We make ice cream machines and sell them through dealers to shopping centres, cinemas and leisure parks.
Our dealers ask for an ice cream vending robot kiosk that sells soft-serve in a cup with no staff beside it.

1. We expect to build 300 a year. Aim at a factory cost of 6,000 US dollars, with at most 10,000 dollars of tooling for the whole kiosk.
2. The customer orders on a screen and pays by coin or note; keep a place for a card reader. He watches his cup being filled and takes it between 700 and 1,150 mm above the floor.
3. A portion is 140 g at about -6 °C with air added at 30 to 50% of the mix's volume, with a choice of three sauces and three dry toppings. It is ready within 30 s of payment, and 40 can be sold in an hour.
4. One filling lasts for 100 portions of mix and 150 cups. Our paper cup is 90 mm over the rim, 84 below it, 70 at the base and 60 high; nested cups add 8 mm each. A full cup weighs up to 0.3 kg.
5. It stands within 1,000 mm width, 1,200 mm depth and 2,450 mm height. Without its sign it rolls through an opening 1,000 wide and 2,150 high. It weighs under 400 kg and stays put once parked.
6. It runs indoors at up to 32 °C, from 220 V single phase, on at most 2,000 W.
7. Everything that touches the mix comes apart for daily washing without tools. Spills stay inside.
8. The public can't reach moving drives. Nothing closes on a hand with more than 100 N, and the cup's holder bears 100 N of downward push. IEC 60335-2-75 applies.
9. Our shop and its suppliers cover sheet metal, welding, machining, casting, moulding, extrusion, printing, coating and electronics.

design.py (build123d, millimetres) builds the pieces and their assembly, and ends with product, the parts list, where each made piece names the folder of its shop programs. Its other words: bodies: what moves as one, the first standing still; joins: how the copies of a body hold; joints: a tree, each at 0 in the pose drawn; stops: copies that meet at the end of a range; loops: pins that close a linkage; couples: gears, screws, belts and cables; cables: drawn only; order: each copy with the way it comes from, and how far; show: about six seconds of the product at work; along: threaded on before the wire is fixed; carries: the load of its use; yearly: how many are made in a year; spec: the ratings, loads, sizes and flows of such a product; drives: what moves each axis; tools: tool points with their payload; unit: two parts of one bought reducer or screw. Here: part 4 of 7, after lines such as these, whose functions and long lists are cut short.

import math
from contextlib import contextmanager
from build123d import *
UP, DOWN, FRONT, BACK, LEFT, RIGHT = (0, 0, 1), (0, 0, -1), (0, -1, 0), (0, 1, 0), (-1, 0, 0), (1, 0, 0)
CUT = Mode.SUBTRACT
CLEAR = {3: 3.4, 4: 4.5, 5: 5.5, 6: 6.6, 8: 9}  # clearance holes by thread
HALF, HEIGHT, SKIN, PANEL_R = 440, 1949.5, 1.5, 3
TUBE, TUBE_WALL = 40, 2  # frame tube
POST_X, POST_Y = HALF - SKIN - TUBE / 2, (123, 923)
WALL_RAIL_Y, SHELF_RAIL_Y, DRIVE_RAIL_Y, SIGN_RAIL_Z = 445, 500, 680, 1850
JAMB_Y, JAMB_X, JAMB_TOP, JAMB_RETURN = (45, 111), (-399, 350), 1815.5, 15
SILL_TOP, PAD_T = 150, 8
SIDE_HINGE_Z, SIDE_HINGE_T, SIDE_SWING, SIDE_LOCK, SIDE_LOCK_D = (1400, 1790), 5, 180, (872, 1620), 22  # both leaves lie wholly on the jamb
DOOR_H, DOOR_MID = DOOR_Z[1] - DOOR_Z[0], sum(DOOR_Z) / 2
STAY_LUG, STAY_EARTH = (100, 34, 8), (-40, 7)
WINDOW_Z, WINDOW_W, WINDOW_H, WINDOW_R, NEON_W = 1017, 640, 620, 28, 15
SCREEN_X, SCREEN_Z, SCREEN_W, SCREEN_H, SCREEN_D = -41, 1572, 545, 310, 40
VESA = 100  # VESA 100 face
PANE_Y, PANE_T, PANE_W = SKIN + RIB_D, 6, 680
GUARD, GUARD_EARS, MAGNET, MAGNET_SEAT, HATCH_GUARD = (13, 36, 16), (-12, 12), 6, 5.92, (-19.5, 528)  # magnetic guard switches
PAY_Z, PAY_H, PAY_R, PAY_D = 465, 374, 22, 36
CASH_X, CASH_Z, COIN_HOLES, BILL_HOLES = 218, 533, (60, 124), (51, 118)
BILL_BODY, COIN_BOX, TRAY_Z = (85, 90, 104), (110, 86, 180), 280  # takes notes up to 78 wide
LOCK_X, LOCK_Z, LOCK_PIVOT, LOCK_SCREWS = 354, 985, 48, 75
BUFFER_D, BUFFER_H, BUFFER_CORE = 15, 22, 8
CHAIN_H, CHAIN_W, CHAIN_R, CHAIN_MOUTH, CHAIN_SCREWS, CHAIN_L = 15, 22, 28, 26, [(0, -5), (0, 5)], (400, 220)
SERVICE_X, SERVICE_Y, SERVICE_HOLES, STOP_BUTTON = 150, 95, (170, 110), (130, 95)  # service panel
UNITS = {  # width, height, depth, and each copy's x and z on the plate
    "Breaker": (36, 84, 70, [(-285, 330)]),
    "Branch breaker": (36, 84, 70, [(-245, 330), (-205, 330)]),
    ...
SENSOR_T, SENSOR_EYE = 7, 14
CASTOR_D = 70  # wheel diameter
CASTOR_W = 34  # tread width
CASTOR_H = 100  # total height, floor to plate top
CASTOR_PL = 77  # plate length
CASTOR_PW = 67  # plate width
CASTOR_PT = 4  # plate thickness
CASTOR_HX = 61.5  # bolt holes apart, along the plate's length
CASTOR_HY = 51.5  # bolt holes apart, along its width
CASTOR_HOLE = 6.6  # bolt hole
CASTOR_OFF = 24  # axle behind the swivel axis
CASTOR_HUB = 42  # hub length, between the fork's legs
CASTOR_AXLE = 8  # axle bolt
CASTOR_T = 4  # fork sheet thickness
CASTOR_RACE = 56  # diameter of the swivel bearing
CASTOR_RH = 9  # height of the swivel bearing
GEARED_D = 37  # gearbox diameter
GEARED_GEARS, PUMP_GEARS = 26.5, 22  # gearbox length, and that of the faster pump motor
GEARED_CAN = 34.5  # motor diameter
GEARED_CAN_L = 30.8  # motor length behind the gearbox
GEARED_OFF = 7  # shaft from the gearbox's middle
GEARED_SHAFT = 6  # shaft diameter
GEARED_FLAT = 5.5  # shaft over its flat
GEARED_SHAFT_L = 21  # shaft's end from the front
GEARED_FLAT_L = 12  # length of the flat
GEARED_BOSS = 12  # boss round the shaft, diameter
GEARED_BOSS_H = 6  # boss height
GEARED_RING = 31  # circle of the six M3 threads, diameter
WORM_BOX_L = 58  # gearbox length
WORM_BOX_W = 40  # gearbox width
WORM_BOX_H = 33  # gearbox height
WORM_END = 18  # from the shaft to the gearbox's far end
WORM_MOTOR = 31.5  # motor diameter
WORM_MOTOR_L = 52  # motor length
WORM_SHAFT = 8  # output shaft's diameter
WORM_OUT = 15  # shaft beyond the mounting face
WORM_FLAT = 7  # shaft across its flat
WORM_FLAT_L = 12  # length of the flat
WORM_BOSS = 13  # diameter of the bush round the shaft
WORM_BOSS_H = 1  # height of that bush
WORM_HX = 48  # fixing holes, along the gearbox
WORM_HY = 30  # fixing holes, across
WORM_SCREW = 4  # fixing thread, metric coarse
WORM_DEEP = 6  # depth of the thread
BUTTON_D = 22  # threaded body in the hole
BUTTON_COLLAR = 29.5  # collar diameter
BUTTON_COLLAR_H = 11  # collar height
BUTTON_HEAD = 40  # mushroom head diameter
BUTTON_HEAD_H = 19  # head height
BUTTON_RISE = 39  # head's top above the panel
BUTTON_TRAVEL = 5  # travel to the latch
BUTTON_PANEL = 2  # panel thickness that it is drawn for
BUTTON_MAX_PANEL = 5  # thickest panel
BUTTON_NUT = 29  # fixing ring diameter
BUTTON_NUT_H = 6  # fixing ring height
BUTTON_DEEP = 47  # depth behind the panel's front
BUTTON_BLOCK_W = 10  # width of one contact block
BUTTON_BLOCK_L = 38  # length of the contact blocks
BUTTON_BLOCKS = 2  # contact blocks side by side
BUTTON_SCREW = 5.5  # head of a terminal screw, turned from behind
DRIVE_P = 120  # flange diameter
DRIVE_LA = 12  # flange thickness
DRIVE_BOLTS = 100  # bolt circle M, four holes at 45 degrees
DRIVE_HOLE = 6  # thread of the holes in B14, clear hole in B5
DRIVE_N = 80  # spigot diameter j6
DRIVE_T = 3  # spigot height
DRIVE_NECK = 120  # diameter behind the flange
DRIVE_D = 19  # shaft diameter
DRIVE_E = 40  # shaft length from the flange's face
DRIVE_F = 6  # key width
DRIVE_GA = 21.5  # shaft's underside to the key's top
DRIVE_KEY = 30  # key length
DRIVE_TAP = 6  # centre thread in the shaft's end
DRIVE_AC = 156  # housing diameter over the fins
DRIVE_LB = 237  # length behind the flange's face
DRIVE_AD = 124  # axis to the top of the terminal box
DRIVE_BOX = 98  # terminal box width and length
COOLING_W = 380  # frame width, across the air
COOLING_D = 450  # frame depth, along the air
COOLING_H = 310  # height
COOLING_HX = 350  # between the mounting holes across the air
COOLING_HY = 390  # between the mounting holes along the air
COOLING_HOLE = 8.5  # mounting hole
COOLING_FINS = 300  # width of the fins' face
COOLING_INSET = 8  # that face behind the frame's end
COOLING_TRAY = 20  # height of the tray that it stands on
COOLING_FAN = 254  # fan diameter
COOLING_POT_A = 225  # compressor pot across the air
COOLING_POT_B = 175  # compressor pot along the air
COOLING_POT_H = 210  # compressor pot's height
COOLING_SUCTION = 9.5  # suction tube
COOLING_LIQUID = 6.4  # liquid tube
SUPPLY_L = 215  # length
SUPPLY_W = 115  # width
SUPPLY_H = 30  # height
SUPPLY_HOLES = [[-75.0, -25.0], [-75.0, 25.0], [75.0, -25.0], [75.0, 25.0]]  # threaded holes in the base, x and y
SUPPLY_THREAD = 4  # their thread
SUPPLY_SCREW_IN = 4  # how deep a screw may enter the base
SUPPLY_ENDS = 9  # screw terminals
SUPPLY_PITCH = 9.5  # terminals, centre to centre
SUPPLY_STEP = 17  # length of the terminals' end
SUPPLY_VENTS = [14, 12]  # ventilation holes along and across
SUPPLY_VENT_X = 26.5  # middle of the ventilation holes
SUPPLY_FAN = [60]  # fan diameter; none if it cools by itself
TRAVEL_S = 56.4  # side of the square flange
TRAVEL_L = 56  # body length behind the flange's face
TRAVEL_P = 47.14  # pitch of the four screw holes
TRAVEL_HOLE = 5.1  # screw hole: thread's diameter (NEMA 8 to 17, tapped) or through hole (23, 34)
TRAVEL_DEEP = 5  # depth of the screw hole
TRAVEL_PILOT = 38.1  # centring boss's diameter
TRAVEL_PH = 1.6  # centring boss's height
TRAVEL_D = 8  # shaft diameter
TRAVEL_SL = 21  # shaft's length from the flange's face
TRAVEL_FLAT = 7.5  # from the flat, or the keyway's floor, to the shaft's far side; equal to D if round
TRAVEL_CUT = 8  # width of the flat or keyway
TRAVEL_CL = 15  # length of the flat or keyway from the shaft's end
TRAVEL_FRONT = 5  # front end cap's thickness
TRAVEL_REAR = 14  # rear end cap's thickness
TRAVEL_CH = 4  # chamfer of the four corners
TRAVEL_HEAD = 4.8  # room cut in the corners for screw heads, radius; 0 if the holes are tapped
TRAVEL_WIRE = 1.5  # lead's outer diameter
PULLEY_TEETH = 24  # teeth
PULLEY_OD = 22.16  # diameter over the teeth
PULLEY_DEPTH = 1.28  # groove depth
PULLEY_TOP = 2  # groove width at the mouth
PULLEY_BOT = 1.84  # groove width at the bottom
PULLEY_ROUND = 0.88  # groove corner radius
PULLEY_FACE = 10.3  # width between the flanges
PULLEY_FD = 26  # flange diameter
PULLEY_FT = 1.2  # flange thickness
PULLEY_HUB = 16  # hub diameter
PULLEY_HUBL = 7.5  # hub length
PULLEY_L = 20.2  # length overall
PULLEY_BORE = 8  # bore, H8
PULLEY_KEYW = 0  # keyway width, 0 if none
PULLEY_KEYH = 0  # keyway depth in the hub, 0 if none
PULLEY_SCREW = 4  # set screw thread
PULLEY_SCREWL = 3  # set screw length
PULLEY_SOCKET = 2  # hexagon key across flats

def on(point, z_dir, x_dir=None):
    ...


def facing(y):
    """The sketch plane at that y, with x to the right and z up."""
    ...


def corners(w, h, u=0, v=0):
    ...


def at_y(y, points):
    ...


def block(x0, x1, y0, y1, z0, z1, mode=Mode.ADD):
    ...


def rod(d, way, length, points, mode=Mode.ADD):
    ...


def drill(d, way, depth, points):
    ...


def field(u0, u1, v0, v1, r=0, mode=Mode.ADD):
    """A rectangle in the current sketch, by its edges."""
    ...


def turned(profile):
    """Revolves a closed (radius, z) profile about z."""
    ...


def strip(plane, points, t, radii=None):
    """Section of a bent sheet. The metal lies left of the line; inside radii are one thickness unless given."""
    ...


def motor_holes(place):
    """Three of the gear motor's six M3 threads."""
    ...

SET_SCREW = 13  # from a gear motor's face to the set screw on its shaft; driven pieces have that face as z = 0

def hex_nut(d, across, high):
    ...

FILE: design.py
def make_stop_button():
    with BuildPart() as body:
        Cylinder(BUTTON_COLLAR / 2, BUTTON_COLLAR_H, align=(Align.CENTER, Align.CENTER, Align.MIN))
        fillet(body.edges().group_by(Axis.Z)[-1], 1.2)
        Cylinder(BUTTON_D / 2, BUTTON_MAX_PANEL + BUTTON_NUT_H + 2, rotation=(180, 0, 0), align=(Align.CENTER, Align.CENTER, Align.MIN))
        with Locations((0, 0, BUTTON_COLLAR_H)):
            Cylinder(0.41 * BUTTON_D + 0.15, 2 * BUTTON_TRAVEL + 2, mode=Mode.SUBTRACT)  # the head's stem slides here
    return body.part


def make_stop_head():
    with BuildPart() as head:
        with Locations((0, 0, BUTTON_RISE - BUTTON_HEAD_H / 2)):
            Cylinder(BUTTON_HEAD / 2, BUTTON_HEAD_H)
        fillet(head.edges().group_by(Axis.Z)[-1], 0.5 * BUTTON_HEAD_H)
        fillet(head.edges().group_by(Axis.Z)[0], 1.5)
        with Locations((0, 0, BUTTON_COLLAR_H - 0.8)):
            Cylinder(0.41 * BUTTON_D, BUTTON_RISE - BUTTON_COLLAR_H - 2, align=(Align.CENTER, Align.CENTER, Align.MIN))
        with BuildSketch(Plane.XY.offset(BUTTON_RISE)):  # arrows that show the way to turn
            for a in (0, 120, 240):
                SlotArc(CenterArc((0, 0), 0.19 * BUTTON_HEAD, a, 60), 0.035 * BUTTON_HEAD)
                with Locations(Location((0.19 * BUTTON_HEAD * math.cos(math.radians(a)), 0.19 * BUTTON_HEAD * math.sin(math.radians(a)), 0), (0, 0, a + 30))):
                    RegularPolygon(0.07 * BUTTON_HEAD, 3)
        extrude(amount=-0.7, mode=Mode.SUBTRACT)
    return head.part


def make_stop_nut():
    with BuildPart() as nut:
        with Locations((0, 0, -BUTTON_PANEL - BUTTON_NUT_H / 2)):
            Cylinder(BUTTON_NUT / 2, BUTTON_NUT_H)
            with PolarLocations(BUTTON_NUT / 2, 12):
                Cylinder(0.05 * BUTTON_NUT, BUTTON_NUT_H, mode=Mode.SUBTRACT)
            Cylinder(BUTTON_D / 2, BUTTON_NUT_H, mode=Mode.SUBTRACT)
    return nut.part


def make_stop_contacts():
    top = -BUTTON_MAX_PANEL - BUTTON_NUT_H - 2
    with BuildPart() as contacts:
        with Locations((0, 0, top - 3)):
            Box(BUTTON_COLLAR, BUTTON_COLLAR, 6)  # coupling on the body's end
        fillet(contacts.edges().filter_by(Axis.Z), 2)
        with Locations((0, 0, (top - 6 - BUTTON_DEEP) / 2)):
            with GridLocations(BUTTON_BLOCK_W, 0, BUTTON_BLOCKS, 1):
                Box(BUTTON_BLOCK_W - 0.3, BUTTON_BLOCK_L, BUTTON_DEEP + top - 6)
        with GridLocations(BUTTON_BLOCK_W, BUTTON_BLOCK_L, BUTTON_BLOCKS, 2):
            with Locations((0, 0, 8 - BUTTON_DEEP)):
                Box(4.5, 12, 4.5, mode=Mode.SUBTRACT)  # the wire goes in at the block's end
        with GridLocations(BUTTON_BLOCK_W, BUTTON_BLOCK_L - 10, BUTTON_BLOCKS, 2):
            with Locations((0, 0, -BUTTON_DEEP)):
                Cylinder(BUTTON_SCREW / 2 + 0.5, 6, mode=Mode.SUBTRACT)
            with Locations((0, 0, 2.2 - BUTTON_DEEP)):
                Cylinder(BUTTON_SCREW / 2, 2.4)  # terminal screw, sunk
            with Locations((0, 0, 1 - BUTTON_DEEP)):
                Box(BUTTON_SCREW, 1, 1.6, mode=Mode.SUBTRACT)
    return contacts.part


def make_main_switch():
    with BuildPart() as switch:
        block(-24, 24, -24, 24, 0, 4)
        turned([(0, -13), (11, -13), (11, 0), (17, 0), (17, 12), (0, 12)])
        block(-5, 5, -22, 22, 12, 26)
    return switch.part


def make_main_contacts():  # with the ring nut that holds the switch in its 22 mm hole
    with BuildPart() as contacts:
        rod(29, UP, 6, [(0, 0, 0)])
        block(-22, 22, -22, 22, 6, 45)
        drill(22, UP, 14, [(0, 0, 0)])
    return contacts.part


def make_touch_screen():
    with BuildPart() as screen:
        block(-SCREEN_W / 2, SCREEN_W / 2, -2, SKIN, -SCREEN_H / 2, SCREEN_H / 2)
        block(7 - SCREEN_W / 2, SCREEN_W / 2 - 7, -2, -1, 7 - SCREEN_H / 2, SCREEN_H / 2 - 7, CUT)
        block(-SCREEN_W / 2 - 8, SCREEN_W / 2 + 8, SKIN, SCREEN_D, -SCREEN_H / 2 - 8, SCREEN_H / 2 + 8)
        drill(4, FRONT, 9, at_y(SCREEN_D, corners(VESA, VESA)))
    return screen.part


def make_service_panel():
    with BuildPart() as panel:
        with BuildSketch(Plane.XZ):
            RectangleRounded(204, 145, 8)
        extrude(amount=34)
        chamfer(panel.faces().sort_by(Axis.Y)[0].edges(), 3)
        block(-80, 80, -34, -32, -46, 46, CUT)
        drill(4, FRONT, 8, at_y(0, corners(*SERVICE_HOLES)))
    return panel.part


def make_edge_light():
    with BuildPart() as light:
        block(-9, 9, -4, 0, 2 - DOOR_H / 2, DOOR_H / 2 - 2)
        fillet(light.edges().filter_by(Axis.Z).group_by(Axis.Y)[0], 3)
    return light.part


def light_loop(h, r, width, depth):
    with BuildPart() as light:
        with BuildSketch(Plane.XZ):
            RectangleRounded(WINDOW_W, h, r)
            RectangleRounded(WINDOW_W - 2 * width, h - 2 * width, r - width, mode=CUT)
        extrude(amount=depth)
        fillet(light.faces().sort_by(Axis.Y)[0].edges(), 3)
    return light.part


def make_window_light():
    return light_loop(WINDOW_H, WINDOW_R, NEON_W, PANE_Y + 5)


def make_payment_light():
    return light_loop(PAY_H, PAY_R, 13, 5)


def make_sign_light():
    with BuildPart() as light:
        block(-300, 300, -6, 0, -9, 9)
    return light.part


def make_coin_acceptor():
    with BuildPart() as acceptor:
        with BuildSketch(Plane.XZ):
            RectangleRounded(75, 140, 4)
        extrude(amount=7)
        block(-22, 22, 0, 115, -52, 52)
        block(-9, 9, -11, -7, 14, 58)
        block(-1.6, 1.6, -11, 10, 20, 52, CUT)  # coin slot
        block(-18, 18, -20, -7, -14, 4)  # return key
        block(-12, 12, -7, 20, -58, -22, CUT)  # return cup
        block(-2, 2, 70, 105, -52, -40, CUT)  # good coins drop out here
        rod(8, FRONT, 1.5, at_y(-7, corners(*COIN_HOLES)))
        drill(4, FRONT, 6.5, at_y(0, corners(*COIN_HOLES)))
    return acceptor.part


def make_bill_acceptor():
    with BuildPart() as acceptor:
        with BuildSketch(Plane.YZ):
            Polygon((0, -67), (0, 67), (-24, 67), (-30, 55), (-30, -4), (-18, -10), (-18, -67), align=None)
        extrude(amount=46.5, both=True)
        fillet(acceptor.edges().filter_by_position(Axis.Y, -40, -1), 3)
        block(-39.5, 39.5, -30, -8, 8, 13, CUT)  # note slot
        block(-22, 22, -30, -28.5, 28, 38, CUT)  # lamp
        Box(*BILL_BODY, align=(Align.CENTER, Align.MIN, Align.CENTER))
        drill(4, FRONT, 8, at_y(0, corners(*BILL_HOLES)))
    return acceptor.part


def make_note_stacker():  # latches on the acceptor's back
    w, depth, high = BILL_BODY
    with BuildPart() as stacker:
        block(-w / 2 - 3, w / 2 + 3, depth, depth + 80, high / 2 - 185, high / 2)
        rod(20, BACK, 3, [(0, depth + 80, -80)])  # its lock
    return stacker.part


def make_coin_box():
    w, depth, high = COIN_BOX
    with BuildPart() as case:
        block(-w / 2, w / 2, -depth / 2, depth / 2, 0, high)
        block(1 - w / 2, w / 2 - 1, 1 - depth / 2, depth / 2 - 1, 1, high - 1, CUT)
        block(-8, 8, -32, 32, high - 1, high, CUT)
        rod(20, BACK, 3, [(0, depth / 2, high - 25)])  # its lock
    return case.part


def make_lock_plate():
    with BuildPart() as plate:
        with BuildSketch(Plane.XZ):
            RectangleRounded(40, 165, 3)
        extrude(amount=8)
        chamfer(plate.faces().sort_by(Axis.Y)[0].edges(), 1.5)
        block(-12.5, 12.5, 0, 18, -64, 64)
        rod(5, FRONT, 1, [(13, -8, -74)])  # rivet head
        drill(12.1, BACK, 26, [(0, -8, LOCK_PIVOT)])
        drill(4, FRONT, 6, [(0, 0, side * LOCK_SCREWS) for side in (-1, 1)])
    return plate.part


TONGUE_Y = JAMB_Y[0] + JAMB_RETURN + 0.1


def make_lock_handle():
    with BuildPart() as handle:
        with BuildSketch(facing(-8.1)):
            field(-14, 14, -112, 14, 10)
        extrude(amount=8)
        fillet(handle.faces().sort_by(Axis.Y)[0].edges(), 2.5)
        rod(22, FRONT, 2, [(0, -16.1, 0)])  # cap over the pivot
        drill(17, BACK, 1.5, [(0, -16.1, -90)])
        block(-1, 1, -15, -10, -95, -85, CUT)  # keyhole
        rod(12, BACK, TONGUE_Y + 8.1, [(0, -8.1, 0)])
        block(-4, 4, TONGUE_Y, TONGUE_Y + 3.8, -4, 4)
        drill(6, FRONT, 12, [(0, TONGUE_Y + 3.8, 0)])
    return handle.part


def make_lock_tongue():
    with BuildPart() as tongue:
        with BuildSketch(Plane.XZ):
            field(-11, 45, -10, 10, 4)
            Rectangle(8.1, 8.1, mode=CUT)
        extrude(amount=-4)
    return tongue.part


SIDE_TONGUE_Y = SKIN + TUBE + 0.1


def make_side_lock():
    with BuildPart() as housing:
        rod(28, FRONT, 4, [(0, 0, 0)])
        rod(SIDE_LOCK_D, BACK, SIDE_TONGUE_Y - 0.1, [(0, 0, 0)])
        drill(14.1, BACK, 50, [(0, -4, 0)])
        drill(18.1, BACK, 3, [(0, -4, 0)])
    return housing.part


def make_side_lock_plug():
    with BuildPart() as plug:
        rod(18, BACK, 2.9, [(0, -4, 0)])
        rod(14, BACK, SIDE_TONGUE_Y + 4, [(0, -4, 0)])
        block(-1, 1, -4, 4, -5, 5, CUT)  # keyhole
        block(-4, 4, SIDE_TONGUE_Y, SIDE_TONGUE_Y + 3.8, -4, 4)
        drill(6, FRONT, 12, [(0, SIDE_TONGUE_Y + 3.8, 0)])
    return plug.part


def make_side_lock_nut():
    return hex_nut(SIDE_LOCK_D, 27, 5)


def hinge_half(side, knuckles):
    """A leaf toward that side of y. The pin's axis lies in its outer face, so the leaves meet after half a turn."""
    t = SIDE_HINGE_T
    block(0, t, *sorted((side * (t + 0.3), side * 25)), -25, 25)
    for low, high in knuckles:
        rod(2 * t - 0.2, UP, high - low, [(0, 0, low)])
        block(0, t, *sorted((0, side * 25)), low, high)


def make_side_hinge_leaf():
    with BuildPart() as leaf:
        hinge_half(-1, [(-25, -12.6), (12.6, 25)])
        Cylinder(2.5, 50)
    return leaf.part


def make_side_hinge_flap():
    with BuildPart() as flap:
        hinge_half(1, [(-12.5, 12.5)])
        Cylinder(2.55, 50, mode=CUT)
    return flap.part


def make_panel_pull():
    with BuildPart() as pull:
        block(0, 3, -12, 12, -15, 15)
        block(-14, 0, -9.9, 9.9, -12.9, 12.9)
        block(-4, -SKIN - 0.05, -4, 4, -13.5, 13.5)  # barbs
        block(-12.5, 3, -8.5, 8.5, -11.8, 11.8, CUT)
    return pull.part


def make_mains_gland():
    with BuildPart() as gland:
        turned([(5.5, -10), (10, -10), (10, 0), (13.5, 0), (13.5, 18), (9, 25), (5.5, 25)])
    return gland.part


def make_gland_nut():
    return hex_nut(20, 26, 6)


def make_box_gland():  # without the rubber insert that holds each lead in a hole of its own
    with BuildPart() as gland:
        turned([(14.5, -12), (20, -12), (20, 0), (24, 0), (24, 22), (18, 30), (14.5, 30)])
    return gland.part


def make_box_gland_nut():
    return hex_nut(40, 48, 7)


def make_control_unit(name):
    """A switchgear case on two ears, with a row of screw terminals on a step at its top and bottom."""
    w, h, d, _ = UNITS[name]
    with BuildPart() as case:
        block(-w / 2, w / 2, -h / 2, h / 2, 0, 0.7 * d)
        block(-w / 2, w / 2, 14 - h / 2, h / 2 - 14, 0, d)
        block(-10, 10, -h / 2 - 14, h / 2 + 14, 0, 3)
        drill(CLEAR[4], UP, 3, [(0, side * (h / 2 + 7), 0) for side in (-1, 1)])
        with Locations((0, 0, 0.7 * d)):
            with GridLocations(12, h - 14, w // 12, 2):
                Cylinder(4, 8, mode=CUT)
                Cylinder(3, 4, align=(Align.CENTER, Align.CENTER, Align.MAX))
        block(5 - w / 2, w / 2 - 5, 0, h / 2 - 20, d - 1, d, CUT)
    return case.part


def make_castor_plate():
    with BuildPart() as plate:
        with Locations((0, 0, -CASTOR_PT / 2)):
            Box(CASTOR_PL, CASTOR_PW, CASTOR_PT)
        fillet(plate.edges().filter_by(Axis.Z), 2.5 * CASTOR_PT)
        with GridLocations(CASTOR_HX, CASTOR_HY, 2, 2):
            Hole(CASTOR_HOLE / 2)
        with Locations((0, 0, -CASTOR_PT)):  # upper ball race
            Cone(0.36 * CASTOR_RACE, 0.46 * CASTOR_RACE, 0.45 * CASTOR_RH, rotation=(180, 0, 0), align=(Align.CENTER, Align.CENTER, Align.MIN))
        floor = CASTOR_PT + CASTOR_RH + CASTOR_T
        with Locations((0, 0, -floor / 2 - 0.2)):  # king pin, riveted under the fork
            Cylinder(CASTOR_AXLE / 2 + 1, floor + 0.4)
        with Locations((0, 0, -floor - 0.2)):
            Cone(0.8 * CASTOR_AXLE + 1, 0.6 * CASTOR_AXLE, 0.3 * CASTOR_AXLE, rotation=(180, 0, 0), align=(Align.CENTER, Align.CENTER, Align.MIN))
        Cylinder(0.8 * CASTOR_AXLE, CASTOR_PT - 1, mode=Mode.SUBTRACT)  # the pin's head lies sunk in the plate
    return plate.part


def make_castor_fork():
    top, axle = -CASTOR_PT - CASTOR_RH, CASTOR_D / 2 - CASTOR_H
    with BuildPart() as fork:
        with BuildSketch(Plane.YZ):  # bent sheet: a crown and two legs
            with Locations((0, top - CASTOR_H)):
                RectangleRounded(CASTOR_HUB + 2 * CASTOR_T, 2 * CASTOR_H, 2.5 * CASTOR_T)
                RectangleRounded(CASTOR_HUB, 2 * CASTOR_H - 2 * CASTOR_T, 1.5 * CASTOR_T, mode=Mode.SUBTRACT)
        extrude(amount=2 * CASTOR_D, both=True)
        with BuildSketch(Plane.XZ):  # outline from the side
            with Locations((-CASTOR_OFF, axle)):
                Circle(1.3 * CASTOR_AXLE)
            with Locations((0, top - CASTOR_RH / 2)):
                Rectangle(CASTOR_RACE, CASTOR_RH)
            make_hull()
        extrude(amount=CASTOR_D, both=True, mode=Mode.INTERSECT)
        with Locations((0, 0, top)):  # lower ball race
            Cone(CASTOR_RACE / 2, 0.46 * CASTOR_RACE, 0.5 * CASTOR_RH, align=(Align.CENTER, Align.CENTER, Align.MIN))
        with Locations((0, 0, top)):
            Cylinder(CASTOR_AXLE / 2 + 1.1, 3 * CASTOR_RH, mode=Mode.SUBTRACT)
        with Locations(Location((-CASTOR_OFF, 0, axle), (90, 0, 0))):
            Cylinder(CASTOR_AXLE / 2, CASTOR_HUB + 2 * CASTOR_T + 1.6 * CASTOR_AXLE)
        for side in (-1, 1):  # bolt head and nut
            with BuildSketch(Plane((-CASTOR_OFF, side * (CASTOR_HUB / 2 + CASTOR_T), axle), (1, 0, 0), (0, side, 0))):
                RegularPolygon(0.8 * CASTOR_AXLE, 6, major_radius=False)
            extrude(amount=0.65 * CASTOR_AXLE)
    return fork.part


def make_castor_wheel():
    with BuildPart() as wheel:
        with Locations(Location((-CASTOR_OFF, 0, CASTOR_D / 2 - CASTOR_H), (90, 0, 0))):
            Cylinder(CASTOR_D / 2, CASTOR_W)
        fillet(wheel.edges().filter_by(GeomType.CIRCLE), 0.16 * CASTOR_W)
        for side in (-1, 1):
            with Locations(Location((-CASTOR_OFF, side * CASTOR_W / 2, CASTOR_D / 2 - CASTOR_H), (90, 0, 0))):
                Cylinder(0.38 * CASTOR_D, 0.06 * CASTOR_W, mode=Mode.SUBTRACT)  # the rim lies in from the tread
                Cylinder(0.33 * CASTOR_D, 0.6 * CASTOR_W, mode=Mode.SUBTRACT)
        with Locations(Location((-CASTOR_OFF, 0, CASTOR_D / 2 - CASTOR_H), (90, 0, 0))):
            Cylinder(0.9 * CASTOR_AXLE + 2, CASTOR_HUB - 0.4)
            Cylinder(CASTOR_AXLE / 2 + 0.1, 2 * CASTOR_HUB, mode=Mode.SUBTRACT)
    return wheel.part


def make_brake_castor_plate():
    return make_castor_plate()


def make_brake_castor_fork():  # the rear pair; a shoe has 50 over the pedal, which swivels 30 out from under the base
    top = -CASTOR_PT - CASTOR_RH
    with BuildPart() as fork:
        add(make_castor_fork())
        extrude(strip(Plane.XZ, [(-20, top), (-50, top), (-76, top - 37), (-115, top - 37)], 3), amount=14, both=True)
    return fork.part


def make_brake_castor_wheel():
    return make_castor_wheel()


def make_gear_motor(gears=GEARED_GEARS):
    end = -gears - GEARED_CAN_L
    top = Align.CENTER, Align.CENTER, Align.MAX
    with BuildPart() as motor:
        with Locations((0, -GEARED_OFF, 0)):
            Cylinder(GEARED_D / 2, 3, align=top)  # front plate
            Cylinder(GEARED_D / 2 - 0.3, gears, align=top)
            with Locations((0, 0, 1 - gears)):
                Cylinder(GEARED_D / 2, 1, align=top)
            with Locations((0, 0, -gears)):
                Cylinder(GEARED_CAN / 2, GEARED_CAN_L, align=top)
            with PolarLocations(GEARED_RING / 2, 6, 30):
                Cylinder(1.5, 6, mode=Mode.SUBTRACT)
        fillet(motor.edges().filter_by(GeomType.CIRCLE).group_by(Axis.Z)[0], 2)
        Cylinder(GEARED_BOSS / 2, GEARED_BOSS_H, align=(Align.CENTER, Align.CENTER, Align.MIN))
        Cylinder(GEARED_SHAFT / 2 + 0.03, 2 * GEARED_BOSS_H, mode=Mode.SUBTRACT)
        with Locations((0, -GEARED_OFF, end)):
            Cylinder(5, 2.5, align=top)  # rear bearing
        with Locations((-11, -GEARED_OFF, end), (11, -GEARED_OFF, end)):
            Box(0.5, 3, 6, align=top)  # terminals
    return motor.part


def make_pump_motor():
    return make_gear_motor(PUMP_GEARS)


def make_gear_motor_shaft():
    with BuildPart() as shaft:
        with Locations((0, 0, -GEARED_BOSS_H + 0.1)):
            Cylinder(GEARED_SHAFT / 2, GEARED_SHAFT_L + GEARED_BOSS_H - 0.1, align=(Align.CENTER, Align.CENTER, Align.MIN))
        chamfer(shaft.edges().group_by(Axis.Z)[-1], 0.5)
        with Locations((0, GEARED_FLAT - GEARED_SHAFT / 2, GEARED_SHAFT_L - GEARED_FLAT_L)):
            Box(GEARED_SHAFT, GEARED_SHAFT, GEARED_FLAT_L, align=(Align.CENTER, Align.MIN, Align.MIN), mode=Mode.SUBTRACT)
    return shaft.part


def make_hatch_gearbox():
    mid = WORM_END - WORM_BOX_L / 2
    with BuildPart() as gearbox:
        with Locations((mid, 0, -WORM_BOX_H / 2)):
            Box(WORM_BOX_L, WORM_BOX_W, WORM_BOX_H)
        fillet(gearbox.edges().filter_by(Axis.Z), 3)
        with BuildSketch(Plane.XY.offset(-2)):
            with Locations((mid, 0)):
                RectangleRounded(WORM_BOX_L, WORM_BOX_W, 3)
                RectangleRounded(WORM_BOX_L - 0.8, WORM_BOX_W - 0.8, 2.6, mode=Mode.SUBTRACT)
        extrude(amount=-0.4, mode=Mode.SUBTRACT)  # the joint under the cover plate
        with Locations((0, 0, WORM_BOSS_H / 2)):
            Cylinder(WORM_BOSS / 2, WORM_BOSS_H)
        with Locations((0, 0, -WORM_BOX_H / 2)):
            Cylinder(WORM_SHAFT / 2 + 0.05, 2 * WORM_BOX_H, mode=Mode.SUBTRACT)
        with Locations(*[(mid + x * WORM_HX / 2, y * WORM_HY / 2, -WORM_DEEP / 2) for x in (-1, 1) for y in (-1, 1)]):
            Cylinder(WORM_SCREW / 2, WORM_DEEP, mode=Mode.SUBTRACT)
    return gearbox.part


def make_hatch_motor():
    back = WORM_END - WORM_BOX_L - WORM_MOTOR_L
    with BuildPart() as motor:
        with Locations(Location((back + WORM_MOTOR_L / 2, 0, -WORM_BOX_H / 2), (0, 90, 0))):
            Cylinder(WORM_MOTOR / 2, WORM_MOTOR_L)
        fillet(motor.faces().sort_by(Axis.X)[0].edges(), 1.5)
        with Locations(Location((back - 1.2, 0, -WORM_BOX_H / 2), (0, 90, 0))):
            Cylinder(WORM_MOTOR * 0.2, 2.4)  # the rear bearing
    return motor.part


def make_hatch_motor_tags():
    back = WORM_END - WORM_BOX_L - WORM_MOTOR_L
    with BuildPart() as tags:
        with Locations((back - 4, WORM_MOTOR * 0.33, -WORM_BOX_H / 2), (back - 4, -WORM_MOTOR * 0.33, -WORM_BOX_H / 2)):
            Box(8, 0.5, 2.8)
            Cylinder(0.6, 3, rotation=(90, 0, 0), mode=Mode.SUBTRACT)
    return tags.part


def make_hatch_motor_shaft():
    with BuildPart() as shaft:
        with Locations((0, 0, (WORM_OUT - WORM_BOX_H) / 2)):
            Cylinder(WORM_SHAFT / 2, WORM_OUT + WORM_BOX_H)
        chamfer(shaft.edges().filter_by(GeomType.CIRCLE), 0.4)
        with Locations((WORM_FLAT, 0, WORM_OUT - WORM_FLAT_L / 2)):
            Box(WORM_SHAFT, WORM_SHAFT, WORM_FLAT_L, mode=Mode.SUBTRACT)
    return shaft.part


def make_beater_motor():
    front, back = -0.19 * DRIVE_AC - DRIVE_LA, -DRIVE_LB + 0.4 * DRIVE_AC  # the finned part
    with BuildPart() as housing:
        with BuildSketch(Plane.XY.offset(front)):
            Circle(DRIVE_AC * 0.44)
            with PolarLocations(DRIVE_AC * 0.45, 36):
                Rectangle(DRIVE_AC * 0.1, DRIVE_AC * 0.018)
            Circle(DRIVE_AC / 2, mode=Mode.INTERSECT)
        extrude(amount=back - front)
        with Locations((0, 0, front)):
            Cylinder(DRIVE_AC * 0.48, DRIVE_AC * 0.12, align=(Align.CENTER, Align.CENTER, Align.MAX))  # front shield
            Cylinder(DRIVE_NECK / 2, -front, align=(Align.CENTER, Align.CENTER, Align.MIN))
        with Locations((0, 0, -DRIVE_LA / 2)):
            Cylinder(DRIVE_P / 2, DRIVE_LA)
        with Locations((0, 0, DRIVE_T / 2)):
            Cylinder(DRIVE_N / 2, DRIVE_T)
        with PolarLocations(DRIVE_BOLTS / 2, 4, 45):
            Cylinder(DRIVE_HOLE / 2, 2 * DRIVE_LA, mode=Mode.SUBTRACT)
        with Locations((0, DRIVE_AD - 1, front - DRIVE_BOX * 0.62)):
            Box(DRIVE_BOX, DRIVE_AD - DRIVE_AC * 0.4, DRIVE_BOX, align=(Align.CENTER, Align.MAX, Align.CENTER))  # terminal box
        with Locations((0, DRIVE_AD - 4, front - DRIVE_BOX * 0.62)):
            Box(DRIVE_BOX + 4, 8, DRIVE_BOX + 4)  # its lid
            with GridLocations(DRIVE_BOX - 10, 0.1, 2, 1):
                with Locations((0, 4, DRIVE_BOX / 2 - 5), (0, 4, 5 - DRIVE_BOX / 2)):
                    Box(6, 2, 6, mode=Mode.SUBTRACT)  # screws, sunk
        with Locations(Location((DRIVE_BOX / 2, (DRIVE_AD + DRIVE_AC / 2) / 2 - 4, front - DRIVE_BOX * 0.62), (0, 90, 0))):
            Cylinder(DRIVE_AD * 0.08, 6)  # cable entry, plugged
        Cylinder(DRIVE_D / 2 + 0.1, 3 * DRIVE_LB, mode=Mode.SUBTRACT)
    return housing.part


def make_beater_motor_cowl():
    with BuildPart() as cowl:
        with Locations((0, 0, -DRIVE_LB)):
            Cylinder(DRIVE_AC / 2, DRIVE_AC * 0.4, align=(Align.CENTER, Align.CENTER, Align.MIN))
        fillet(cowl.edges().group_by(Axis.Z)[0], DRIVE_AC * 0.05)
        with Locations((0, 0, 3 - DRIVE_LB)):
            Cylinder(DRIVE_AC * 0.47, DRIVE_AC, align=(Align.CENTER, Align.CENTER, Align.MIN), mode=Mode.SUBTRACT)
        with BuildSketch(Plane.XY.offset(-DRIVE_LB)):
            for k in (0.36, 0.3, 0.24, 0.18, 0.12):
                Circle(DRIVE_AC * (k + 0.018))
                Circle(DRIVE_AC * (k - 0.018), mode=Mode.SUBTRACT)
            with PolarLocations(0, 3):
                Rectangle(DRIVE_AC, DRIVE_AC * 0.04, mode=Mode.SUBTRACT)  # spokes
        extrude(amount=4, mode=Mode.SUBTRACT)  # air grille
    return cowl.part


def make_beater_motor_shaft():
    with BuildPart() as shaft:
        with Locations((0, 0, DRIVE_E)):
            Cylinder(DRIVE_D / 2, DRIVE_E + DRIVE_LB - 0.1 * DRIVE_AC, align=(Align.CENTER, Align.CENTER, Align.MAX))
        chamfer(shaft.edges().group_by(Axis.Z)[-1], DRIVE_D * 0.05)
        with Locations((0, DRIVE_GA - DRIVE_D / 2, DRIVE_E / 2)):
            Box(DRIVE_F, DRIVE_D / 2, DRIVE_KEY, align=(Align.CENTER, Align.MAX, Align.CENTER))  # key
        with Locations((0, 0, DRIVE_E)):
            Cylinder(DRIVE_TAP / 2, 4 * DRIVE_TAP, mode=Mode.SUBTRACT)
        with Locations((0, 0, -DRIVE_LB + 0.2 * DRIVE_AC)):
            Cylinder(DRIVE_AC * 0.1, DRIVE_AC * 0.16)  # fan
            with PolarLocations(DRIVE_AC * 0.22, 7):
                Box(DRIVE_AC * 0.28, 3, DRIVE_AC * 0.16)
    return shaft.part


def condensing_unit_helper(points, d):
    with BuildPart() as pipe:
        with BuildLine() as path:
            FilletPolyline(*points, radius=12)
        with BuildSketch(Plane(path.line @ 0, z_dir=path.line % 0)):
            Circle(d / 2)
        sweep(path=path.line)
    return pipe.part


def make_condenser():
    low = (Align.CENTER, Align.MIN, Align.MIN)
    front, mid = -COOLING_D / 2, COOLING_H / 2 + 10  # the air inlet; the fan's height
    with BuildPart() as frame:
        with Locations((0, front, 18)):  # a folded tray on two feet
            Box(COOLING_W - 60, COOLING_D, 2, align=low)
        with Locations((COOLING_W / 2 - 31, front, 0), (31 - COOLING_W / 2, front, 0)):
            Box(2, COOLING_D, 20, align=low)
        with Locations((COOLING_W / 2 - 16, front, 0), (16 - COOLING_W / 2, front, 0)):
            Box(32, COOLING_D, 2, align=low)
        with GridLocations(COOLING_HX, COOLING_HY, 2, 2):
            Cylinder(COOLING_HOLE / 2, 10, mode=Mode.SUBTRACT)
        with Locations((0, front + COOLING_INSET, COOLING_TRAY)):  # the condenser's fins
            Box(COOLING_FINS, 60, COOLING_H - COOLING_TRAY, align=low)
        with Locations((0, front + COOLING_INSET, mid)):
            with GridLocations(6, 1, int((COOLING_W - 90) / 6), 1):
                Box(3, 8, COOLING_H - 30, mode=Mode.SUBTRACT)
        with Locations(*[Location((s * (COOLING_W / 2 - 40), front + y, z), (90, 0, 0)) for s in (-1, 1) for y in (24, 52) for z in range(55, int(COOLING_H) - 20, 50)]):
            Torus(12.5, 4.7)  # the tube's return bends
        with Locations((0, front + 68, 20)):  # the fan's shroud
            Box(COOLING_W - 80, 20, COOLING_H - 20, align=low)
        with Locations((0, front + 68, 21.5)):
            Box(COOLING_W - 83, 18.5, COOLING_H - 23, align=low, mode=Mode.SUBTRACT)
        with Locations(Location((0, front + 100.5, mid), (90, 0, 0))):
            Cylinder(COOLING_FAN / 2 + 5.5, 28)
            Cylinder(COOLING_FAN / 2 + 4, 32, mode=Mode.SUBTRACT)
        with Locations(Location((0, front + 116, mid), (0, 45, 0)), Location((0, front + 116, mid), (0, -45, 0))):  # the motor's bracket
            Box(COOLING_FAN + 10, 3, 14)
        with Locations(Location((0, front + 137, mid), (90, 0, 0))):  # the fan's motor and shaft
            Cylinder(38, 45)
        with Locations(Location((0, front + 102, mid), (90, 0, 0))):
            Cylinder(3, 30)
    return frame.part


def make_condenser_fan():
    with BuildPart() as fan:
        with PolarLocations(0, 5):
            with Locations(Location((COOLING_FAN / 4 + 8, 0, 0), (32, 0, 0))):
                Box(COOLING_FAN / 2 - 16, COOLING_FAN * 0.2, 1.5)
        Cylinder(COOLING_FAN / 2, 40, mode=Mode.INTERSECT)
        Cylinder(24, 22)
        Cylinder(3.1, 60, mode=Mode.SUBTRACT)
    return Part() + Location((0, 100 - COOLING_D / 2, COOLING_H / 2 + 10), (90, 0, 0)) * fan.part


def make_compressor():
    with BuildPart() as compressor:
        y = 172 - COOLING_D / 2 + COOLING_POT_B / 2
        with BuildSketch(Plane((0, y, 36))):
            Ellipse(COOLING_POT_A / 2, COOLING_POT_B / 2)
        extrude(amount=COOLING_POT_H)
        fillet(compressor.edges().group_by(Axis.Z)[0] + compressor.edges().group_by(Axis.Z)[-1], 0.18 * COOLING_POT_B)
        with BuildSketch(Plane((0, y, 36 + 0.4 * COOLING_POT_H))):  # the weld between the two shells
            Ellipse(COOLING_POT_A / 2 + 3, COOLING_POT_B / 2 + 3)
        extrude(amount=5)
        with Locations((0, y, 34.5)):  # the foot plate on four rubber feet
            Box(COOLING_POT_A - 10, COOLING_POT_B - 10, 3)
        with Locations((0, y, 29)):
            with GridLocations(COOLING_POT_A - 32, COOLING_POT_B - 32, 2, 2):
                Cylinder(10, 18)
        with Locations((0, y + COOLING_POT_B / 2 + 6, 36 + 0.62 * COOLING_POT_H)):  # the terminal box
            Box(62, 40, 56)
        fillet(compressor.faces().sort_by(Axis.Y)[-1].edges(), 4)
    return compressor.part


def make_condenser_pipes():
    side, pot, back = COOLING_W / 2 - 13, 172 - COOLING_D / 2 + COOLING_POT_B / 2, COOLING_D / 2
    with BuildPart() as pipes:
        add(condensing_unit_helper([(-COOLING_POT_A / 2, pot, 130), (-side, pot, 130), (-side, 38 - COOLING_D / 2, 130), (40 - COOLING_W / 2, 38 - COOLING_D / 2, 130)], COOLING_LIQUID))  # hot gas to the condenser
        add(condensing_unit_helper([(40 - COOLING_W / 2, 38 - COOLING_D / 2, 80), (-side, 38 - COOLING_D / 2, 80), (-side, back, 80)], COOLING_LIQUID))  # liquid out, through the drier
        with Locations(Location((-side, pot - 20, 80), (90, 0, 0))):
            Cylinder(10, 90)
        add(condensing_unit_helper([(COOLING_POT_A / 2, pot, 140), (side, pot, 140), (side, back, 140)], COOLING_SUCTION))  # suction in
    return pipes.part

def make_power_supply():
    edge = SUPPLY_L / 2 - SUPPLY_STEP  # the cover ends here, the terminals begin
    side = -SUPPLY_W / 2 + 3 + SUPPLY_ENDS * SUPPLY_PITCH / 2  # middle of the terminals
    low = Align.CENTER, Align.CENTER, Align.MIN
    with BuildPart() as supply:
        with Locations((-SUPPLY_STEP / 2, 0, 0)):
            Box(SUPPLY_L - SUPPLY_STEP, SUPPLY_W, SUPPLY_H, align=low)
        Box(SUPPLY_L, SUPPLY_W, 1.5, align=low)
        with Locations((edge + SUPPLY_STEP / 2 - 1, side, 0)):
            Box(SUPPLY_STEP - 2, SUPPLY_ENDS * SUPPLY_PITCH + 1.5, SUPPLY_H - 13, align=low)
        with Locations(*[(edge + SUPPLY_STEP / 2 - 1, side + (k - SUPPLY_ENDS / 2) * SUPPLY_PITCH, 0) for k in range(SUPPLY_ENDS + 1)]):
            Box(SUPPLY_STEP - 2, 1.5, SUPPLY_H - 5, align=low)
        with Locations(*[(edge + SUPPLY_STEP / 2, side + (k + 0.5 - SUPPLY_ENDS / 2) * SUPPLY_PITCH, SUPPLY_H - 13) for k in range(SUPPLY_ENDS)]):
            Cylinder(SUPPLY_PITCH * 0.35, 2.5, align=low)  # terminal screws
        with Locations(*[(edge + SUPPLY_STEP / 2, side + (k + 0.5 - SUPPLY_ENDS / 2) * SUPPLY_PITCH, SUPPLY_H - 10.5) for k in range(SUPPLY_ENDS)]):
            Box(SUPPLY_PITCH * 0.6, 1, 1.6, mode=Mode.SUBTRACT)
        with Locations(Location((edge, SUPPLY_W / 2 - 5, SUPPLY_H / 2), (0, 90, 0))):
            Cylinder(2.5, 4, align=low)  # trims the output voltage
        with Locations((SUPPLY_VENT_X, 0, SUPPLY_H)):
            with GridLocations(8, 8, *SUPPLY_VENTS):
                Cylinder(2.5, 2, mode=Mode.SUBTRACT)
        for fan in SUPPLY_FAN:
            with BuildSketch(Plane.XY.offset(SUPPLY_H)):
                with Locations((-SUPPLY_L / 2 + fan / 2 + 8, 0)):
                    for r in (1, 0.78, 0.56):
                        Circle(r * fan / 2)
                        Circle(r * fan / 2 - 4, mode=Mode.SUBTRACT)
                    Rectangle(fan, 3, mode=Mode.SUBTRACT)
                    Rectangle(3, fan, mode=Mode.SUBTRACT)
            extrude(amount=-1, mode=Mode.SUBTRACT)
        with Locations(*[(x, y, 0) for x, y in SUPPLY_HOLES]):
            Cylinder(SUPPLY_THREAD / 2, SUPPLY_SCREW_IN, align=low, mode=Mode.SUBTRACT)
    return supply.part


def travel_helper(top, tall):
    """A length of the body behind the flange, with room for the screw heads."""
    with BuildPart() as block:
        with Locations((0, 0, top - tall / 2)):
            Box(TRAVEL_S, TRAVEL_S, tall)
        chamfer(block.edges().filter_by(Axis.Z), TRAVEL_CH)
        if TRAVEL_HEAD:
            for a in (45, 135, 225, 315):
                with Locations(Location((0, 0, 0), (0, 0, a)) * Location((TRAVEL_P * 0.7071, 0, top - tall / 2))):
                    Cylinder(TRAVEL_HEAD, tall, mode=Mode.SUBTRACT)
                    Box(TRAVEL_S, 2 * TRAVEL_HEAD, tall, align=(Align.MIN, Align.CENTER, Align.CENTER), mode=Mode.SUBTRACT)
    return block.part


def make_travel_motor():
    with BuildPart() as caps:
        with Locations((0, 0, -TRAVEL_FRONT / 2)):
            Box(TRAVEL_S, TRAVEL_S, TRAVEL_FRONT)
        chamfer(caps.edges().filter_by(Axis.Z), TRAVEL_CH)
        with Locations((0, 0, TRAVEL_PH / 2)):
            Cylinder(TRAVEL_PILOT / 2, TRAVEL_PH)
        with Locations((0, 0, TRAVEL_PH)):
            Hole(TRAVEL_D / 2 + 0.1, TRAVEL_PH + TRAVEL_FRONT - 1)
            CounterBoreHole(TRAVEL_D / 2 + 0.1, TRAVEL_D * 0.9, 0.6, TRAVEL_PH + 1)  # shallow recess in front of the bearing
        with Locations(*[(x, y, 0) for x in (-TRAVEL_P / 2, TRAVEL_P / 2) for y in (-TRAVEL_P / 2, TRAVEL_P / 2)]):
            Hole(TRAVEL_HOLE / 2, TRAVEL_DEEP)
        add(travel_helper(TRAVEL_REAR - TRAVEL_L, TRAVEL_REAR))
        with Locations((0, -TRAVEL_S / 2, TRAVEL_REAR * 0.6 - TRAVEL_L)):
            Box(4 * TRAVEL_WIRE + 1.5, 4, TRAVEL_WIRE + 1.5, mode=Mode.SUBTRACT)  # where the leads come out
        if not TRAVEL_HEAD:
            with Locations(*[(x, y, -TRAVEL_L + 0.6) for x in (-TRAVEL_P / 2, TRAVEL_P / 2) for y in (-TRAVEL_P / 2, TRAVEL_P / 2)]):
                Cylinder((TRAVEL_S - TRAVEL_P) / 4, 1.2, mode=Mode.SUBTRACT)  # the case screws' heads lie in these
    return caps.part


def make_travel_motor_stator():
    return travel_helper(-TRAVEL_FRONT, TRAVEL_L - TRAVEL_FRONT - TRAVEL_REAR)


def make_travel_motor_shaft():
    low = 1.2 - TRAVEL_FRONT
    with BuildPart() as shaft:
        with Locations((0, 0, (TRAVEL_SL + low) / 2)):
            Cylinder(TRAVEL_D / 2, TRAVEL_SL - low)
        chamfer(shaft.edges().group_by(Axis.Z)[-1], 0.06 * TRAVEL_D)
        if TRAVEL_FLAT < TRAVEL_D:
            with Locations((0, TRAVEL_FLAT - TRAVEL_D / 2, TRAVEL_SL - TRAVEL_CL / 2)):
                Box(TRAVEL_CUT, TRAVEL_D, TRAVEL_CL, align=(Align.CENTER, Align.MIN, Align.CENTER), mode=Mode.SUBTRACT)
    return shaft.part


def make_belt_pulley():
    with BuildSketch() as groove:
        Polygon((0.3, PULLEY_TOP / 2), (-PULLEY_DEPTH, PULLEY_BOT / 2), (-PULLEY_DEPTH, -PULLEY_BOT / 2), (0.3, -PULLEY_TOP / 2), align=None)
        fillet(groove.vertices().sort_by(Axis.X)[:2], PULLEY_ROUND)
    with BuildPart() as pulley:
        with Locations((0, 0, PULLEY_HUBL)):
            Cylinder(PULLEY_OD / 2 - PULLEY_DEPTH - 0.4, PULLEY_L - PULLEY_HUBL, align=(Align.CENTER, Align.CENTER, Align.MIN))
        with Locations((0, 0, PULLEY_HUBL), (0, 0, PULLEY_L - PULLEY_FT)):
            Cylinder(PULLEY_FD / 2, PULLEY_FT, align=(Align.CENTER, Align.CENTER, Align.MIN))
        Cylinder(PULLEY_HUB / 2, PULLEY_HUBL, align=(Align.CENTER, Align.CENTER, Align.MIN))
        Cylinder(PULLEY_BORE / 2, 3 * PULLEY_L, mode=Mode.SUBTRACT)
        if PULLEY_KEYW:
            with Locations((PULLEY_BORE / 4 + PULLEY_KEYH / 2, 0, 0)):
                Box(PULLEY_BORE / 2 + PULLEY_KEYH, PULLEY_KEYW, 3 * PULLEY_L, mode=Mode.SUBTRACT)
        for turn in (0, 90):  # threaded holes for the set screws
            with Locations(Location((0, 0, PULLEY_HUBL / 2), (0, 0, turn)) * Location((0, 0, 0), (0, 90, 0))):
                Cylinder(PULLEY_SCREW / 2 + 0.03, PULLEY_HUB, align=(Align.CENTER, Align.CENTER, Align.MIN), mode=Mode.SUBTRACT)
        with BuildSketch(Plane.XY.offset(PULLEY_HUBL + PULLEY_FT)):
            Circle(PULLEY_OD / 2)
            Circle(PULLEY_OD / 2 - PULLEY_DEPTH - 0.4, mode=Mode.SUBTRACT)
            with PolarLocations(PULLEY_OD / 2, PULLEY_TEETH):
                add(groove.sketch, mode=Mode.SUBTRACT)
        extrude(amount=PULLEY_FACE)
    return pulley.part


def make_pulley_screws():
    with BuildPart() as screws:
        for turn, start in ((0, PULLEY_BORE / 2 + PULLEY_KEYH), (90, PULLEY_BORE / 2)):  # one bears on the key, if any, the other on the shaft
            with BuildSketch(Plane(Location((0, 0, PULLEY_HUBL / 2), (0, 0, turn)) * Location((start, 0, 0), (0, 90, 0)))):
                Circle(PULLEY_SCREW / 2)
            extrude(amount=PULLEY_SCREWL)
            with BuildSketch(Plane(Location((0, 0, PULLEY_HUBL / 2), (0, 0, turn)) * Location((start + PULLEY_SCREWL, 0, 0), (0, 90, 0)))):
                RegularPolygon(PULLEY_SOCKET / 2, 6, major_radius=False)
            extrude(amount=-PULLEY_SCREWL / 2, mode=Mode.SUBTRACT)
    return screws.part


# ---------------------------------------------------------------- assembly, in the order of work

HOME = Location()
PLACES, BODIES, JOINS, SCREWS = {}, {"cabinet": []}, [], {}
BENCHES = [{"steps": [], "body": "cabinet", "origin": HOME}]  # the cabinet, and the groups being built beside it
SCREW_KINDS = {"Button": "ISO7380", "Panel": "ISO7380", "Cap": "ISO4762", "Countersunk": "ISO10642", "Hexagon": "ISO4017", "Set": "ISO4026", "Thumb": "DIN464", "Low thumb": "DIN653"}


def copy_of(piece, place, body=None):
    bench = BENCHES[-1]
    PLACES.setdefault(piece, []).append(bench["origin"] * place)
    name = f"{piece}-{len(PLACES[piece])}"
    BODIES.setdefault(body or bench["body"], []).append(name)
    return name


def step(names, way, travel):
    """way: where the copies come from, a list of moves from their place outward, or how they are made in place."""
    how = {"in_place": way} if isinstance(way, str) else {"path": way} if isinstance(way, list) else {"from": way, "travel": travel}
    BENCHES[-1]["steps"].append({"put": names, **how})


def fit(piece, places=HOME, way=UP, travel=100, body=None, **joins):
    """Puts copies in. A join names one partner or a tuple of partners for all copies, or is a list with an entry for each."""
    names = [copy_of(piece, place, body) for place in (places if isinstance(places, list) else [places])]
    step(names, way, travel)
    for kind, partners in joins.items():
        for name, others in zip(names, partners if isinstance(partners, list) else [partners] * len(names)):
            JOINS.extend([name, other, kind] for other in ([others] if isinstance(others, str) else others))
    return names


def unit(parts, place, way, travel):
    """Puts in the parts of one bought unit, each on its body."""
    step([copy_of(piece, place, body) for piece, body in parts.items()], way, travel)


def screws(kind, d, length, points, way, body=None, path=None):
    # Those in turning or shaking parts go in with food-grade thread locker, which the joins leave out
    piece = f"{kind} screw M{d}x{length}"
    SCREWS[piece] = (SCREW_KINDS[kind], d, length)
    fit(piece, [on(p, way) for p in points], path or tuple(way), length + 1.5, body)


def deck_screws(z, points):
    ways_in = {POST_Y[0]: [(0, 0, 60), (0, -250, 0)], SHELF_RAIL_Y: [(0, 0, 1400)], POST_Y[1]: [(0, 0, 20), (0, 150, 0)]}
    for x, y in points:
        screws("Button", 5, 12, [(x, y, z)], UP, path=ways_in.get(y))


def nuts(d, points, way):
    fit(f"Nut M{d}", [on(p, way) for p in points], way, 14)


def nearest(piece, point):
    at = (BENCHES[-1]["origin"] * Pos(point)).position
    return f"{piece}-{min(enumerate(PLACES[piece], 1), key=lambda copy: (copy[1].position - at).length)[0]}"


def rivet_nuts(d, tube, points, way):
    fit(f"Rivet nut M{d}", [on(p, way) for p in points], way, 12, crimp=[nearest(tube, p) for p in points])


def clinch_nuts(d, sheet, points, way, path=None):
    fit(f"Clinch nut M{d}", [on(p, way) for p in points], path or way, 6, press=[nearest(sheet, p) for p in points])


def earth_point(lug):
    seat = Pos(*lug, SILL_TOP) * Pos(*STAY_EARTH, STAY_LUG[2]) * Rot(0, 0, 180)
    fit("Earth lug", seat, UP, 10)
    fit("Lock washer", seat * Pos(0, 0, 1), UP, 10)
    screws("Button", 4, 8, [seat.position + (0, 0, 1.9)], UP)


def gear_motor(name, place, shaft_body, wall, travel=80):
    way = Plane(place).z_dir
    unit({f"{name} motor": None, f"{name} motor shaft": shaft_body}, place, tuple(-way), travel)
    screws("Button", 3, wall + 2, [p + way * wall for p in motor_holes(place)], way)


def set_screw(motor, body, flat=GEARED_FLAT - GEARED_SHAFT / 2, height=SET_SCREW):
    screws("Set", 4, 8, [(motor * Pos(0, flat + 8, height)).position], Plane(motor).y_dir, body)


def chain_end(place, length=5):
    way = Plane(place).z_dir
    fit("Chain end", place, tuple(way), 20)
    screws("Button", 3, length, [(place * Pos(*hole, 2)).position for hole in CHAIN_SCREWS], way)


def buffers(points, way):
    seats = [on(p, way) for p in points]
    cores = fit("Buffer core", seats, way, 30)
    fit("Buffer", seats, way, 30, press=cores)
    fit("Buffer washer", [seat * Pos(0, 0, BUFFER_H) for seat in seats], way, 10)
    screws("Button", 4, 30, [(seat * Pos(0, 0, BUFFER_H + 0.8)).position for seat in seats], way)


def guard_switch(place, length):
    way = Plane(place).z_dir
    fit("Guard switch", place, tuple(way), 20)
    screws("Button", 4, length, [(place * Pos(0, ear, GUARD[2])).position for ear in GUARD_EARS], way)


def sensors(piece, points, way, toward, length=10):
    fit(piece, [on(p, way, toward) for p in points], way, 20)
    screws("Button", 3, length, [Vector(p) + Vector(way) * SENSOR_T for p in points], way)


@contextmanager
def group(name, way, travel=0, body=None, origin=HOME):
    """Steps done on the bench; without a name they are done in place, from another origin."""
    outer = BENCHES[-1]
    BENCHES.append({"steps": [] if name else outer["steps"], "body": body or outer["body"], "origin": outer["origin"] * origin})
    yield
    steps = BENCHES.pop()["steps"]
    if name:
        outer["steps"].append({"group": name, "steps": steps})
        step([f"@{name}"], way, travel)
